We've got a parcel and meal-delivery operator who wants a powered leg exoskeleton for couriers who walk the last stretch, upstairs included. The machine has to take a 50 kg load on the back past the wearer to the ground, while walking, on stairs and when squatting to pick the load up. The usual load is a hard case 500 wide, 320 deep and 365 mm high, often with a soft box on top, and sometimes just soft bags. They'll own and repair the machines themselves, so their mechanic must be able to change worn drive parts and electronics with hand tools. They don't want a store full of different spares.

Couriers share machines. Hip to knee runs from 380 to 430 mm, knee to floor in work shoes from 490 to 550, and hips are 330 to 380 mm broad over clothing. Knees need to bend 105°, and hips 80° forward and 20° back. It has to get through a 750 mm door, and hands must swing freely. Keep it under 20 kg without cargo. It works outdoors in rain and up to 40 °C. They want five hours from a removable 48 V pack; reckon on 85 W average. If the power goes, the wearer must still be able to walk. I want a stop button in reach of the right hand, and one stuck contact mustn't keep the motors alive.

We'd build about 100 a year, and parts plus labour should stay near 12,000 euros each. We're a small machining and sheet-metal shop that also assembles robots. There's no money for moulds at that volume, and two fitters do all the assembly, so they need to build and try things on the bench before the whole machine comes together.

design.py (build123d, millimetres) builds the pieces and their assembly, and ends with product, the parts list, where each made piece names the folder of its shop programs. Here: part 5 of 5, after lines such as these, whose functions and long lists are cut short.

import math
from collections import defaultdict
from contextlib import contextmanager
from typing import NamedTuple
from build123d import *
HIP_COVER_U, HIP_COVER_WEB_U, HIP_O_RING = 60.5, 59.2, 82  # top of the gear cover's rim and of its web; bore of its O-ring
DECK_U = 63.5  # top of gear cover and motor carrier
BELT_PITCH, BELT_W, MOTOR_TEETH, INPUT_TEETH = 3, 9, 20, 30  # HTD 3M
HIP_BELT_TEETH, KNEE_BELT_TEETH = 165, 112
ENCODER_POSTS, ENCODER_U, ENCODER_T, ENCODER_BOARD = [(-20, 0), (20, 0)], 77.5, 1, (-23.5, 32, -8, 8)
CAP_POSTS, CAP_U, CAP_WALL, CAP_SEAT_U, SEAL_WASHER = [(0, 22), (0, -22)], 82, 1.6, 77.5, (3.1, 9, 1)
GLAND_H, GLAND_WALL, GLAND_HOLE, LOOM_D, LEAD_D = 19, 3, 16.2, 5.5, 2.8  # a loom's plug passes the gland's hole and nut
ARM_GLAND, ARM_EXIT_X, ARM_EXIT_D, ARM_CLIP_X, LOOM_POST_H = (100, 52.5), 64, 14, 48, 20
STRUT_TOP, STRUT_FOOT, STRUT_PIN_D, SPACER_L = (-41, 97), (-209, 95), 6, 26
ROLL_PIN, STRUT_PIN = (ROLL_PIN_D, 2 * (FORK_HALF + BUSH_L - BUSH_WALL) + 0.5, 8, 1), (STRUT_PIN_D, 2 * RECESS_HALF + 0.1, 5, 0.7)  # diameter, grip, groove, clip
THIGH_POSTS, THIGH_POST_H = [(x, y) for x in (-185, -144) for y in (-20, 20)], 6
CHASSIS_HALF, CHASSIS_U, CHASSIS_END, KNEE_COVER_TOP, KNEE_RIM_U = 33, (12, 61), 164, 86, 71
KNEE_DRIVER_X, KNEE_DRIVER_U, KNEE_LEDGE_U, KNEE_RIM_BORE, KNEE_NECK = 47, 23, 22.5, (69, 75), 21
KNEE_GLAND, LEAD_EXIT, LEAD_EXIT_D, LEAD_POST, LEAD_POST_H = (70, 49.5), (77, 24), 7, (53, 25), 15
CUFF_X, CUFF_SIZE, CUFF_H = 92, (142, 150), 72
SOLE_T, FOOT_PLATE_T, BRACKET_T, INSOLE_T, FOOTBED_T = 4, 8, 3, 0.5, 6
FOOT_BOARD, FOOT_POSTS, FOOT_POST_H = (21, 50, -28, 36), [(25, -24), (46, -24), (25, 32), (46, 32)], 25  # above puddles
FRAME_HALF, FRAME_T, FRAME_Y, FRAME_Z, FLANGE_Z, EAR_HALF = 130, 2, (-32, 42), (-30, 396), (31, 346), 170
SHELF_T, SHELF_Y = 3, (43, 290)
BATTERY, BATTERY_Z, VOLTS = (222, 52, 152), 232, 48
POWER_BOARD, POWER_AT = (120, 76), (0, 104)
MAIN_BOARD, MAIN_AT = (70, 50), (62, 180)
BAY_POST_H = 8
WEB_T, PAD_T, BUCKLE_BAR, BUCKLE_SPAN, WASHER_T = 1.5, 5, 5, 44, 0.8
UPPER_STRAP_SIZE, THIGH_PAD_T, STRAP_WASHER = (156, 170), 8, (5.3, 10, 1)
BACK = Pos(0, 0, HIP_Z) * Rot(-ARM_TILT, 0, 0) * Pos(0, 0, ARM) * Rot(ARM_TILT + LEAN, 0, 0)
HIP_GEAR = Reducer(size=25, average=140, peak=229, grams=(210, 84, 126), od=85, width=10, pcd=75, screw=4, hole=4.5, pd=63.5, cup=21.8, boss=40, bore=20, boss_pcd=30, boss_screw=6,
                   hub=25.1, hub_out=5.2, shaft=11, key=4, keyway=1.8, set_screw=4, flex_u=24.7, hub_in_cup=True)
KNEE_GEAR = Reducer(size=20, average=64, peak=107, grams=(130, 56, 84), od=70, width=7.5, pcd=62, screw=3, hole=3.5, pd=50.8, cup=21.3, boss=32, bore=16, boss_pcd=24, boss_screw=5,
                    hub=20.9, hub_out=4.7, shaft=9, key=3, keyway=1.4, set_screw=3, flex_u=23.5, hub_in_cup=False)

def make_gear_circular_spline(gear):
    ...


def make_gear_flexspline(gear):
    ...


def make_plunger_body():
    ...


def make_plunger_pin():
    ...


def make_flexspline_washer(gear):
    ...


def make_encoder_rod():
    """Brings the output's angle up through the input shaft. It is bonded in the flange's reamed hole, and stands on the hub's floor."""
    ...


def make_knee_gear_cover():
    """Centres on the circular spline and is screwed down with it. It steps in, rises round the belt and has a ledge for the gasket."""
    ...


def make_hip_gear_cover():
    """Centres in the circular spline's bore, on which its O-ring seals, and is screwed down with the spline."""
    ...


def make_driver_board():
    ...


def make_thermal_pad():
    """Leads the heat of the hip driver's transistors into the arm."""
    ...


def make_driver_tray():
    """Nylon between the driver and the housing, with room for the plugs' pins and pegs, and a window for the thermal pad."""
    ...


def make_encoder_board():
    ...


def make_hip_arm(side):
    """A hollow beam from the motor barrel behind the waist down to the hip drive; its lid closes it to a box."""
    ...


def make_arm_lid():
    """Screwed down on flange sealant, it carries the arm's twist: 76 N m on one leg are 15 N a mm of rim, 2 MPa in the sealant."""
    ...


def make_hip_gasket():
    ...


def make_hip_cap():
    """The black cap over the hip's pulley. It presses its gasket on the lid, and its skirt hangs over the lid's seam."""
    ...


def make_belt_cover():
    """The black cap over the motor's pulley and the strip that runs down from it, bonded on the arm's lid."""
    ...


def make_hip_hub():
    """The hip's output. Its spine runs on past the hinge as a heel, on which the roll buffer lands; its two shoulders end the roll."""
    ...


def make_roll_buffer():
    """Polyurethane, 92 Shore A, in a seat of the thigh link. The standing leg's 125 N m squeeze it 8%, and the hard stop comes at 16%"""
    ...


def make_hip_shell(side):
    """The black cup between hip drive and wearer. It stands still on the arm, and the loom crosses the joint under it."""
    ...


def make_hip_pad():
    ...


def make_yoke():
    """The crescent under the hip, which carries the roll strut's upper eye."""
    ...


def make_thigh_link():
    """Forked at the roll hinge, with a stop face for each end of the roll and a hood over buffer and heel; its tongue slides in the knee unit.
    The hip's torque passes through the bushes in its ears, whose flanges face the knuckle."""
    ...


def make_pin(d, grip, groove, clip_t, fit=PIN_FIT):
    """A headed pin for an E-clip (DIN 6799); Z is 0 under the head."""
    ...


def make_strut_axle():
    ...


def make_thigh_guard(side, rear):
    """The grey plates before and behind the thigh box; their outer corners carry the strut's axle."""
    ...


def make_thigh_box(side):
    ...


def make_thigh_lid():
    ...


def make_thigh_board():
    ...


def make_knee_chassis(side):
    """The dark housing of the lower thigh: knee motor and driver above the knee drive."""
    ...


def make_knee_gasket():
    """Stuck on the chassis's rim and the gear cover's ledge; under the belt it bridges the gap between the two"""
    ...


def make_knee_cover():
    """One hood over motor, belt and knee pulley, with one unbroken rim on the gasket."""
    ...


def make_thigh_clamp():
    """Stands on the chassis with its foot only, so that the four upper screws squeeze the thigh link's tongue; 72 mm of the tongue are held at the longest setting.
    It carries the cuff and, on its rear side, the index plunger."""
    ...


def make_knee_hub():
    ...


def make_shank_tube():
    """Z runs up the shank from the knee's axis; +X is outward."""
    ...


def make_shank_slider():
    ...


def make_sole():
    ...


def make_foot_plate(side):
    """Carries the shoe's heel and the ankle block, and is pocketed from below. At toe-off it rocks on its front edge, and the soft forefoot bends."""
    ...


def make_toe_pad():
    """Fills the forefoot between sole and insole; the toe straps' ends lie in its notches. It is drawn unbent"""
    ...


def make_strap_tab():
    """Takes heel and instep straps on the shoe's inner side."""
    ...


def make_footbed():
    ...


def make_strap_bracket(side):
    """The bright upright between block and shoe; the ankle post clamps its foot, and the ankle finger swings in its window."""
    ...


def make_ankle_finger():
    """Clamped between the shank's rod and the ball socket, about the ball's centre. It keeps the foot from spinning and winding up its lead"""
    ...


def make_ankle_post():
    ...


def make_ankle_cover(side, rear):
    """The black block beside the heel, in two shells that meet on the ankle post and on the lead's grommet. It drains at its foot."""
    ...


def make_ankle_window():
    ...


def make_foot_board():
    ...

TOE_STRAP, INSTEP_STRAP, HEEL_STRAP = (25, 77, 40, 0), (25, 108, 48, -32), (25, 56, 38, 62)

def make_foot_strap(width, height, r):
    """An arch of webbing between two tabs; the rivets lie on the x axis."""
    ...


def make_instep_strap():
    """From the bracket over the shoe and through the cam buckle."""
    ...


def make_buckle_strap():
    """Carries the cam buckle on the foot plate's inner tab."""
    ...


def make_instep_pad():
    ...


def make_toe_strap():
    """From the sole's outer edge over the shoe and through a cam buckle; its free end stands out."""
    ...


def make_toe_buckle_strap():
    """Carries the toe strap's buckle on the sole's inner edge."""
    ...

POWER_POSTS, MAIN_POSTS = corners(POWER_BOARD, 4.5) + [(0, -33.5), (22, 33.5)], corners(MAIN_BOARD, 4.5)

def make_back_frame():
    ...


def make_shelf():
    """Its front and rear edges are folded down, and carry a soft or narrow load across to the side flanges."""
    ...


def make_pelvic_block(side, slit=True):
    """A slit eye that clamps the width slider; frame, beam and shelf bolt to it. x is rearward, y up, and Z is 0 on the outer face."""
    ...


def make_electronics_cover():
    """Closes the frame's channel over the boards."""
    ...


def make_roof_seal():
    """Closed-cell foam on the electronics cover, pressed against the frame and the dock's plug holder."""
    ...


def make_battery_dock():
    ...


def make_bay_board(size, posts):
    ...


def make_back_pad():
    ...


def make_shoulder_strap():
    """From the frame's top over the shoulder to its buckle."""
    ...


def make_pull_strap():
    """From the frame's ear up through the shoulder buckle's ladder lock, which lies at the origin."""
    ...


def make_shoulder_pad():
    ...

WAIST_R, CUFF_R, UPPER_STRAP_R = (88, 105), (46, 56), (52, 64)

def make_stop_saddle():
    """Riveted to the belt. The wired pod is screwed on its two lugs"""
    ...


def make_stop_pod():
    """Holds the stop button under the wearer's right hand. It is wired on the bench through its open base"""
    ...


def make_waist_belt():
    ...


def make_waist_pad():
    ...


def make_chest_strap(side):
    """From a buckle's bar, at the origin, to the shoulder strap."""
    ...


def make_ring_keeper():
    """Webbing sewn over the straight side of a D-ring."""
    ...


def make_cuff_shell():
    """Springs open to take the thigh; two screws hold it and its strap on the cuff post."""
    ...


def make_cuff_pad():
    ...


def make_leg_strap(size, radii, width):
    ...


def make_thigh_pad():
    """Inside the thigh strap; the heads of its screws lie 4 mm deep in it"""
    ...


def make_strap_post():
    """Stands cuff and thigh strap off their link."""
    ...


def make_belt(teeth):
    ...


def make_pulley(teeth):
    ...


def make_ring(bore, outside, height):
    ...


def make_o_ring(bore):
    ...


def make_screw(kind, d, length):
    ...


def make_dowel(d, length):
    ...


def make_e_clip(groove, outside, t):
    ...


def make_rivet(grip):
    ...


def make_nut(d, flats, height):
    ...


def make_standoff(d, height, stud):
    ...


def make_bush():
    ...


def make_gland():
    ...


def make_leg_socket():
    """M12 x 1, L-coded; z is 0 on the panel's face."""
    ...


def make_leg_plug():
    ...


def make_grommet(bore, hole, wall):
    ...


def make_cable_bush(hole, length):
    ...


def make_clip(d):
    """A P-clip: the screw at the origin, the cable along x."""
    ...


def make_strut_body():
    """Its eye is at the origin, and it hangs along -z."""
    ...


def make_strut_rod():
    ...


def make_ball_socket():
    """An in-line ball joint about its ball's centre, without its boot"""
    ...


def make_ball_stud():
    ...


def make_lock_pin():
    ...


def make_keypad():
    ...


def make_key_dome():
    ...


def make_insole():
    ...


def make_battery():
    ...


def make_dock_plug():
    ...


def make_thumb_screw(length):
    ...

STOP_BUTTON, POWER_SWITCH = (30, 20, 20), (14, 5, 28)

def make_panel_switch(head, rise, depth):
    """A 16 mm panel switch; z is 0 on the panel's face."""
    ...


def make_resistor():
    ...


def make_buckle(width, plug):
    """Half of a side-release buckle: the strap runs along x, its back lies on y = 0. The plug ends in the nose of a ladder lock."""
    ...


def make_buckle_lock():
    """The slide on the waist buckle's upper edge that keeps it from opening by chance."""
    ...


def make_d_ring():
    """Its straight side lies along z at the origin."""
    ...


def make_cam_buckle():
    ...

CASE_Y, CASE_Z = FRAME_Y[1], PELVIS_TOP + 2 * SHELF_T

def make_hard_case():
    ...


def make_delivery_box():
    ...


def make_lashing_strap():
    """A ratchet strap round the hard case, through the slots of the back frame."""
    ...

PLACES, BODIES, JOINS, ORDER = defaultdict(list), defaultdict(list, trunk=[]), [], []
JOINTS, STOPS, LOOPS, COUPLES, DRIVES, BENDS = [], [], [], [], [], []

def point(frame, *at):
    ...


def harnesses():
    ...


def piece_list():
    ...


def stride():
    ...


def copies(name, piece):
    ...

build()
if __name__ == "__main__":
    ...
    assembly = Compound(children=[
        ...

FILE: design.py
        *copies("Hip hub", make_hip_hub()),  # Hip hub
        *copies("Cap screw M4x16", make_screw("Cap screw", 4, 16)),  # Cap screw M4x16
        *copies("Hip flexspline", make_gear_flexspline(HIP_GEAR)),  # Hip flexspline
        *copies("Knee flexspline", make_gear_flexspline(KNEE_GEAR)),  # Knee flexspline
        *copies("Flexspline washer", make_flexspline_washer(KNEE_GEAR)),  # Flexspline washer
        *copies("Hip flexspline washer", make_flexspline_washer(HIP_GEAR)),  # Hip flexspline washer
        *copies("Cap screw M6x30", make_screw("Cap screw", 6, 30)),  # Cap screw M6x30
        *copies("Cap screw M3x12", make_screw("Cap screw", 3, 12)),  # Cap screw M3x12
        *copies("Hip circular spline", make_gear_circular_spline(HIP_GEAR)),  # Hip circular spline
        *copies("Knee circular spline", make_gear_circular_spline(KNEE_GEAR)),  # Knee circular spline
        *copies("O-ring", make_o_ring(KNEE_GEAR.od)),  # O-ring
        *copies("Hip O-ring", make_o_ring(HIP_O_RING)),  # Hip O-ring
        *copies("Hip gear cover", make_hip_gear_cover()),  # Hip gear cover
        *copies("Cap screw M4x20", make_screw("Cap screw", 4, 20)),  # Cap screw M4x20
        *copies("Cap screw M3x16", make_screw("Cap screw", 3, 16)),  # Cap screw M3x16
        *copies("Input pulley", make_pulley(INPUT_TEETH)),  # Input pulley
        *copies("Encoder rod", make_encoder_rod()),  # Encoder rod
        *copies("Driver tray", make_driver_tray()),  # Driver tray
        *copies("Thermal pad", make_thermal_pad()),  # Thermal pad
        *copies("Driver board", make_driver_board()),  # Driver board
        *copies("Button screw M2.5x6", make_screw("Button screw", 2.5, 6)),  # Button screw M2.5x6
        *copies("Button screw M2.5x10", make_screw("Button screw", 2.5, 10)),  # Button screw M2.5x10
        *copies("Cable gland", make_gland()),  # Cable gland
        *copies("Gland nut", make_nut(16, 19, 2.8)),  # Gland nut
        *copies("Leg socket", make_leg_socket()),  # Leg socket
        *copies("Leg plug", make_leg_plug()),  # Leg plug
        *copies("Hip belt", make_belt(HIP_BELT_TEETH)),  # Hip belt
        *copies("Encoder post", make_standoff(2.5, ENCODER_U - DECK_U, 6)),  # Encoder post
        *copies("Encoder board", make_encoder_board()),  # Encoder board
        *copies("Loom post", make_standoff(3, LOOM_POST_H, 6)),  # Loom post
        *copies("Loom clip", make_clip(LOOM_D)),  # Loom clip
        *copies("Button screw M3x8", make_screw("Button screw", 3, 8)),  # Button screw M3x8
        *copies("Roll bush", make_bush()),  # Roll bush
        *copies("Roll buffer", make_roll_buffer()),  # Roll buffer
        *copies("Hip shell left", make_hip_shell(1)),  # Hip shell left
        *copies("Hip shell right", make_hip_shell(-1)),  # Hip shell right
        *copies("Hip pad", make_hip_pad()),  # Hip pad
        *copies("Thigh link", make_thigh_link()),  # Thigh link
        *copies("Front thigh guard left", make_thigh_guard(1, False)),  # Front thigh guard left
        *copies("Rear thigh guard left", make_thigh_guard(1, True)),  # Rear thigh guard left
        *copies("Board post", make_standoff(3, THIGH_POST_H, 6)),  # Board post
        *copies("Thigh board", make_thigh_board()),  # Thigh board
        *copies("Button screw M3x5", make_screw("Button screw", 3, 5)),  # Button screw M3x5

        *copies("Thigh box left", make_thigh_box(1)),  # Thigh box left
        *copies("Tapping screw 2.9x9.5", make_screw("Tapping screw", 2.9, 9.5)),  # Tapping screw 2.9x9.5
        *copies("Roll pin", make_pin(*ROLL_PIN)),  # Roll pin
        *copies("Roll pin clip", make_e_clip(8, 16, 1)),  # Roll pin clip
        *copies("Knee chassis left", make_knee_chassis(1)),  # Knee chassis left
        *copies("Long cable bush", make_cable_bush(LEAD_EXIT_D - 0.05, KNEE_LEDGE_U - CHASSIS_U[0])),  # Long cable bush
        *copies("Keypad", make_keypad()),  # Keypad
        *copies("More key", make_key_dome()),  # More key
        *copies("Less key", make_key_dome()),  # Less key
        *copies("Knee hub", make_knee_hub()),  # Knee hub
        *copies("Knee gear cover", make_knee_gear_cover()),  # Knee gear cover
        *copies("Knee belt", make_belt(KNEE_BELT_TEETH)),  # Knee belt
        *copies("Lead post", make_standoff(3, LEAD_POST_H, 6)),  # Lead post
        *copies("Lead clip", make_clip(LEAD_D)),  # Lead clip
        *copies("Shank tube", make_shank_tube()),  # Shank tube
        *copies("Set screw M3x5", make_screw("Set screw", 3, 5)),  # Set screw M3x5
        *copies("Thigh clamp", make_thigh_clamp()),  # Thigh clamp
        *copies("Dowel 6x12", make_dowel(6, 12)),  # Dowel 6x12
        *copies("Index plunger body", make_plunger_body()),  # Index plunger body
        *copies("Index plunger pin", make_plunger_pin()),  # Index plunger pin
        *copies("Foot plate left", make_foot_plate(1)),  # Foot plate left
        *copies("Clinch standoff", make_ring(3, 4.2, BAY_POST_H)),  # Clinch standoff
        *copies("Strap bracket left", make_strap_bracket(1)),  # Strap bracket left
        *copies("Ankle post", make_ankle_post()),  # Ankle post
        *copies("Button screw M4x20", make_screw("Button screw", 4, 20)),  # Button screw M4x20
        *copies("Ankle finger", make_ankle_finger()),  # Ankle finger
        *copies("Strap tab", make_strap_tab()),  # Strap tab
        *copies("Button screw M4x8", make_screw("Button screw", 4, 8)),  # Button screw M4x8
        *copies("Foot post", make_standoff(3, FOOT_POST_H, 6)),  # Foot post
        *copies("Toe pad", make_toe_pad()),  # Toe pad
        *copies("Sole", make_sole()),  # Sole
        *copies("Pressure insole", make_insole()),  # Pressure insole
        *copies("Footbed", make_footbed()),  # Footbed
        *copies("Foot board", make_foot_board()),  # Foot board
        *copies("Toe strap", make_toe_strap()),  # Toe strap
        *copies("Toe buckle strap", make_toe_buckle_strap()),  # Toe buckle strap
        *copies("Washer M4", make_ring(4.3, 9, WASHER_T)),  # Washer M4
        *copies("Foot rivet", make_rivet(BRACKET_T + WEB_T + WASHER_T)),  # Foot rivet
        *copies("Heel strap", make_foot_strap(*HEEL_STRAP[:3])),  # Heel strap
        *copies("Buckle strap", make_buckle_strap()),  # Buckle strap
        *copies("Cam buckle", make_cam_buckle()),  # Cam buckle
        *copies("Instep strap", make_instep_strap()),  # Instep strap
        *copies("Instep pad", make_instep_pad()),  # Instep pad
        *copies("Ball stud", make_ball_stud()),  # Ball stud
        *copies("Ball socket", make_ball_socket()),  # Ball socket
        *copies("Shank slider", make_shank_slider()),  # Shank slider
        *copies("Lock pin", make_lock_pin()),  # Lock pin
        *copies("Cuff shell", make_cuff_shell()),  # Cuff shell
        *copies("Cuff pad", make_cuff_pad()),  # Cuff pad
        *copies("Wide buckle socket", make_buckle(38, False)),  # Wide buckle socket
        *copies("Wide buckle plug", make_buckle(38, True)),  # Wide buckle plug
        *copies("Cuff strap", make_leg_strap(CUFF_SIZE, CUFF_R, 38)),  # Cuff strap
        *copies("Cuff post", make_strap_post()),  # Cuff post
        *copies("Button screw M5x30", make_screw("Button screw", 5, 30)),  # Button screw M5x30
        *copies("Narrow buckle socket", make_buckle(25, False)),  # Narrow buckle socket
        *copies("Narrow buckle plug", make_buckle(25, True)),  # Narrow buckle plug
        *copies("Thigh strap", make_leg_strap(UPPER_STRAP_SIZE, UPPER_STRAP_R, 25)),  # Thigh strap
        *copies("Thigh pad", make_thigh_pad()),  # Thigh pad
        *copies("Washer M5", make_ring(*STRAP_WASHER)),  # Washer M5
        *copies("Dowel 6x20", make_dowel(6, 20)),  # Dowel 6x20
        *copies("Pelvic block right", make_pelvic_block(-1)),  # Pelvic block right
        *copies("Hip arm right", make_hip_arm(-1)),  # Hip arm right
        *copies("Front thigh guard right", make_thigh_guard(-1, False)),  # Front thigh guard right
        *copies("Rear thigh guard right", make_thigh_guard(-1, True)),  # Rear thigh guard right
        *copies("Thigh box right", make_thigh_box(-1)),  # Thigh box right
        *copies("Knee chassis right", make_knee_chassis(-1)),  # Knee chassis right
        *copies("Foot plate right", make_foot_plate(-1)),  # Foot plate right
        *copies("Strap bracket right", make_strap_bracket(-1)),  # Strap bracket right
        *copies("Back frame", make_back_frame()),  # Back frame
        *copies("Power board", make_bay_board(POWER_BOARD, POWER_POSTS)),  # Power board
        *copies("Controller board", make_bay_board(MAIN_BOARD, MAIN_POSTS)),  # Controller board
        *copies("Brake resistor", make_resistor()),  # Brake resistor
        *copies("Nut M3", make_nut(3, 5.5, 2.4)),  # Nut M3
        *copies("Stop button", make_panel_switch(*STOP_BUTTON)),  # Stop button
        *copies("Stop pod", make_stop_pod()),  # Stop pod
        *copies("Stop saddle", make_stop_saddle()),  # Stop saddle
        *copies("Panel grommet", make_grommet(3.5, 6, FRAME_T)),  # Panel grommet
        *copies("Switch nut", make_nut(16, 19, 3)),  # Switch nut
        *copies("Power switch", make_panel_switch(*POWER_SWITCH)),  # Power switch
        *copies("Battery dock", make_battery_dock()),  # Battery dock
        *copies("Dock plug", make_dock_plug()),  # Dock plug
        *copies("Back pad", make_back_pad()),  # Back pad
        *copies("Waist belt", make_waist_belt()),  # Waist belt
        *copies("Wide buckle lock", make_buckle_lock()),  # Wide buckle lock
        *copies("Waist pad", make_waist_pad()),  # Waist pad
        *copies("Frame rivet", make_rivet(FRAME_T + WEB_T + WASHER_T)),  # Frame rivet
        *copies("Chest buckle plug", make_buckle(20, True)),  # Chest buckle plug
        *copies("Chest buckle socket", make_buckle(20, False)),  # Chest buckle socket
        *copies("Chest strap left", make_chest_strap(1)),  # Chest strap left
        *copies("Chest strap right", make_chest_strap(-1)),  # Chest strap right
        *copies("Shoulder strap", make_shoulder_strap()),  # Shoulder strap
        *copies("Shoulder buckle socket", make_buckle(25, False)),  # Shoulder buckle socket
        *copies("Shoulder buckle plug", make_buckle(25, True)),  # Shoulder buckle plug
        *copies("Pull strap", make_pull_strap()),  # Pull strap
        *copies("Shoulder pad", make_shoulder_pad()),  # Shoulder pad
        *copies("D-ring", make_d_ring()),  # D-ring
        *copies("Ring keeper", make_ring_keeper()),  # Ring keeper
        *copies("Shelf", make_shelf()),  # Shelf
        *copies("Button screw M5x10", make_screw("Button screw", 5, 10)),  # Button screw M5x10
        *copies("Button screw M6x12", make_screw("Button screw", 6, 12)),  # Button screw M6x12
        *copies("Electronics cover", make_electronics_cover()),  # Electronics cover
        *copies("Roof seal", make_roof_seal()),  # Roof seal
        *copies("Arm lid", make_arm_lid()),  # Arm lid
        *copies("Belt cover", make_belt_cover()),  # Belt cover
        *copies("Hip gasket", make_hip_gasket()),  # Hip gasket
        *copies("Hip cap", make_hip_cap()),  # Hip cap
        *copies("Sealing washer", make_ring(*SEAL_WASHER)),  # Sealing washer
        *copies("Cap screw M3x20", make_screw("Cap screw", 3, 20)),  # Cap screw M3x20
        *copies("Knee gasket", make_knee_gasket()),  # Knee gasket
        *copies("Knee cover", make_knee_cover()),  # Knee cover
        *copies("Thigh lid", make_thigh_lid()),  # Thigh lid
        *copies("Rear ankle cover left", make_ankle_cover(1, True)),  # Rear ankle cover left
        *copies("Ankle window", make_ankle_window()),  # Ankle window
        *copies("Lead grommet", make_grommet(3.5, 6, 2.5)),  # Lead grommet
        *copies("Front ankle cover left", make_ankle_cover(1, False)),  # Front ankle cover left
        *copies("Yoke", make_yoke()),  # Yoke
        *copies("Strut tube", make_strut_body()),  # Strut tube
        *copies("Strut rod", make_strut_rod()),  # Strut rod
        *copies("Strut axle", make_strut_axle()),  # Strut axle
        *copies("Strut spacer", make_ring(6.2, 9, SPACER_L)),  # Strut spacer
        *copies("Strut pin", make_pin(*STRUT_PIN)),  # Strut pin
        *copies("Strut pin clip", make_e_clip(5, 11, 0.7)),  # Strut pin clip
        *copies("Rear ankle cover right", make_ankle_cover(-1, True)),  # Rear ankle cover right
        *copies("Front ankle cover right", make_ankle_cover(-1, False)),  # Front ankle cover right
        *copies("Battery", make_battery()),  # Battery
        *copies("Thumb screw", make_thumb_screw(10)),  # Thumb screw
        *copies("Hard case", make_hard_case()),  # Hard case
        *copies("Delivery box", make_delivery_box()),  # Delivery box
        *copies("Lashing strap", make_lashing_strap()),  # Lashing strap
    ])
    product = {
        "name": "Powered load-carrying leg exoskeleton", "yearly": 100, "pieces": piece_list(),
        "bodies": dict(BODIES), "joins": JOINS, "joints": sorted(JOINTS, key=lambda j: j["name"].endswith(("input", "rotor"))), "stops": STOPS, "loops": LOOPS, "couples": COUPLES, "drives": DRIVES, "bends": BENDS,
        "tools": [{"on": "Shelf-1", "at": point(BACK, 0, sum(SHELF_Y) / 2, CASE_Z), "payload_kg": 50}], "carries": [{"on": ["Shelf-1"], "newtons": 490}],
        "balances": True,
        "harnesses": harnesses(), "order": ORDER, "show": stride(),
        "spec": {"grams": 17200, "volts": VOLTS, "watts": 85, "run_hours": 5},  # mass without the cargo, an estimate
    }
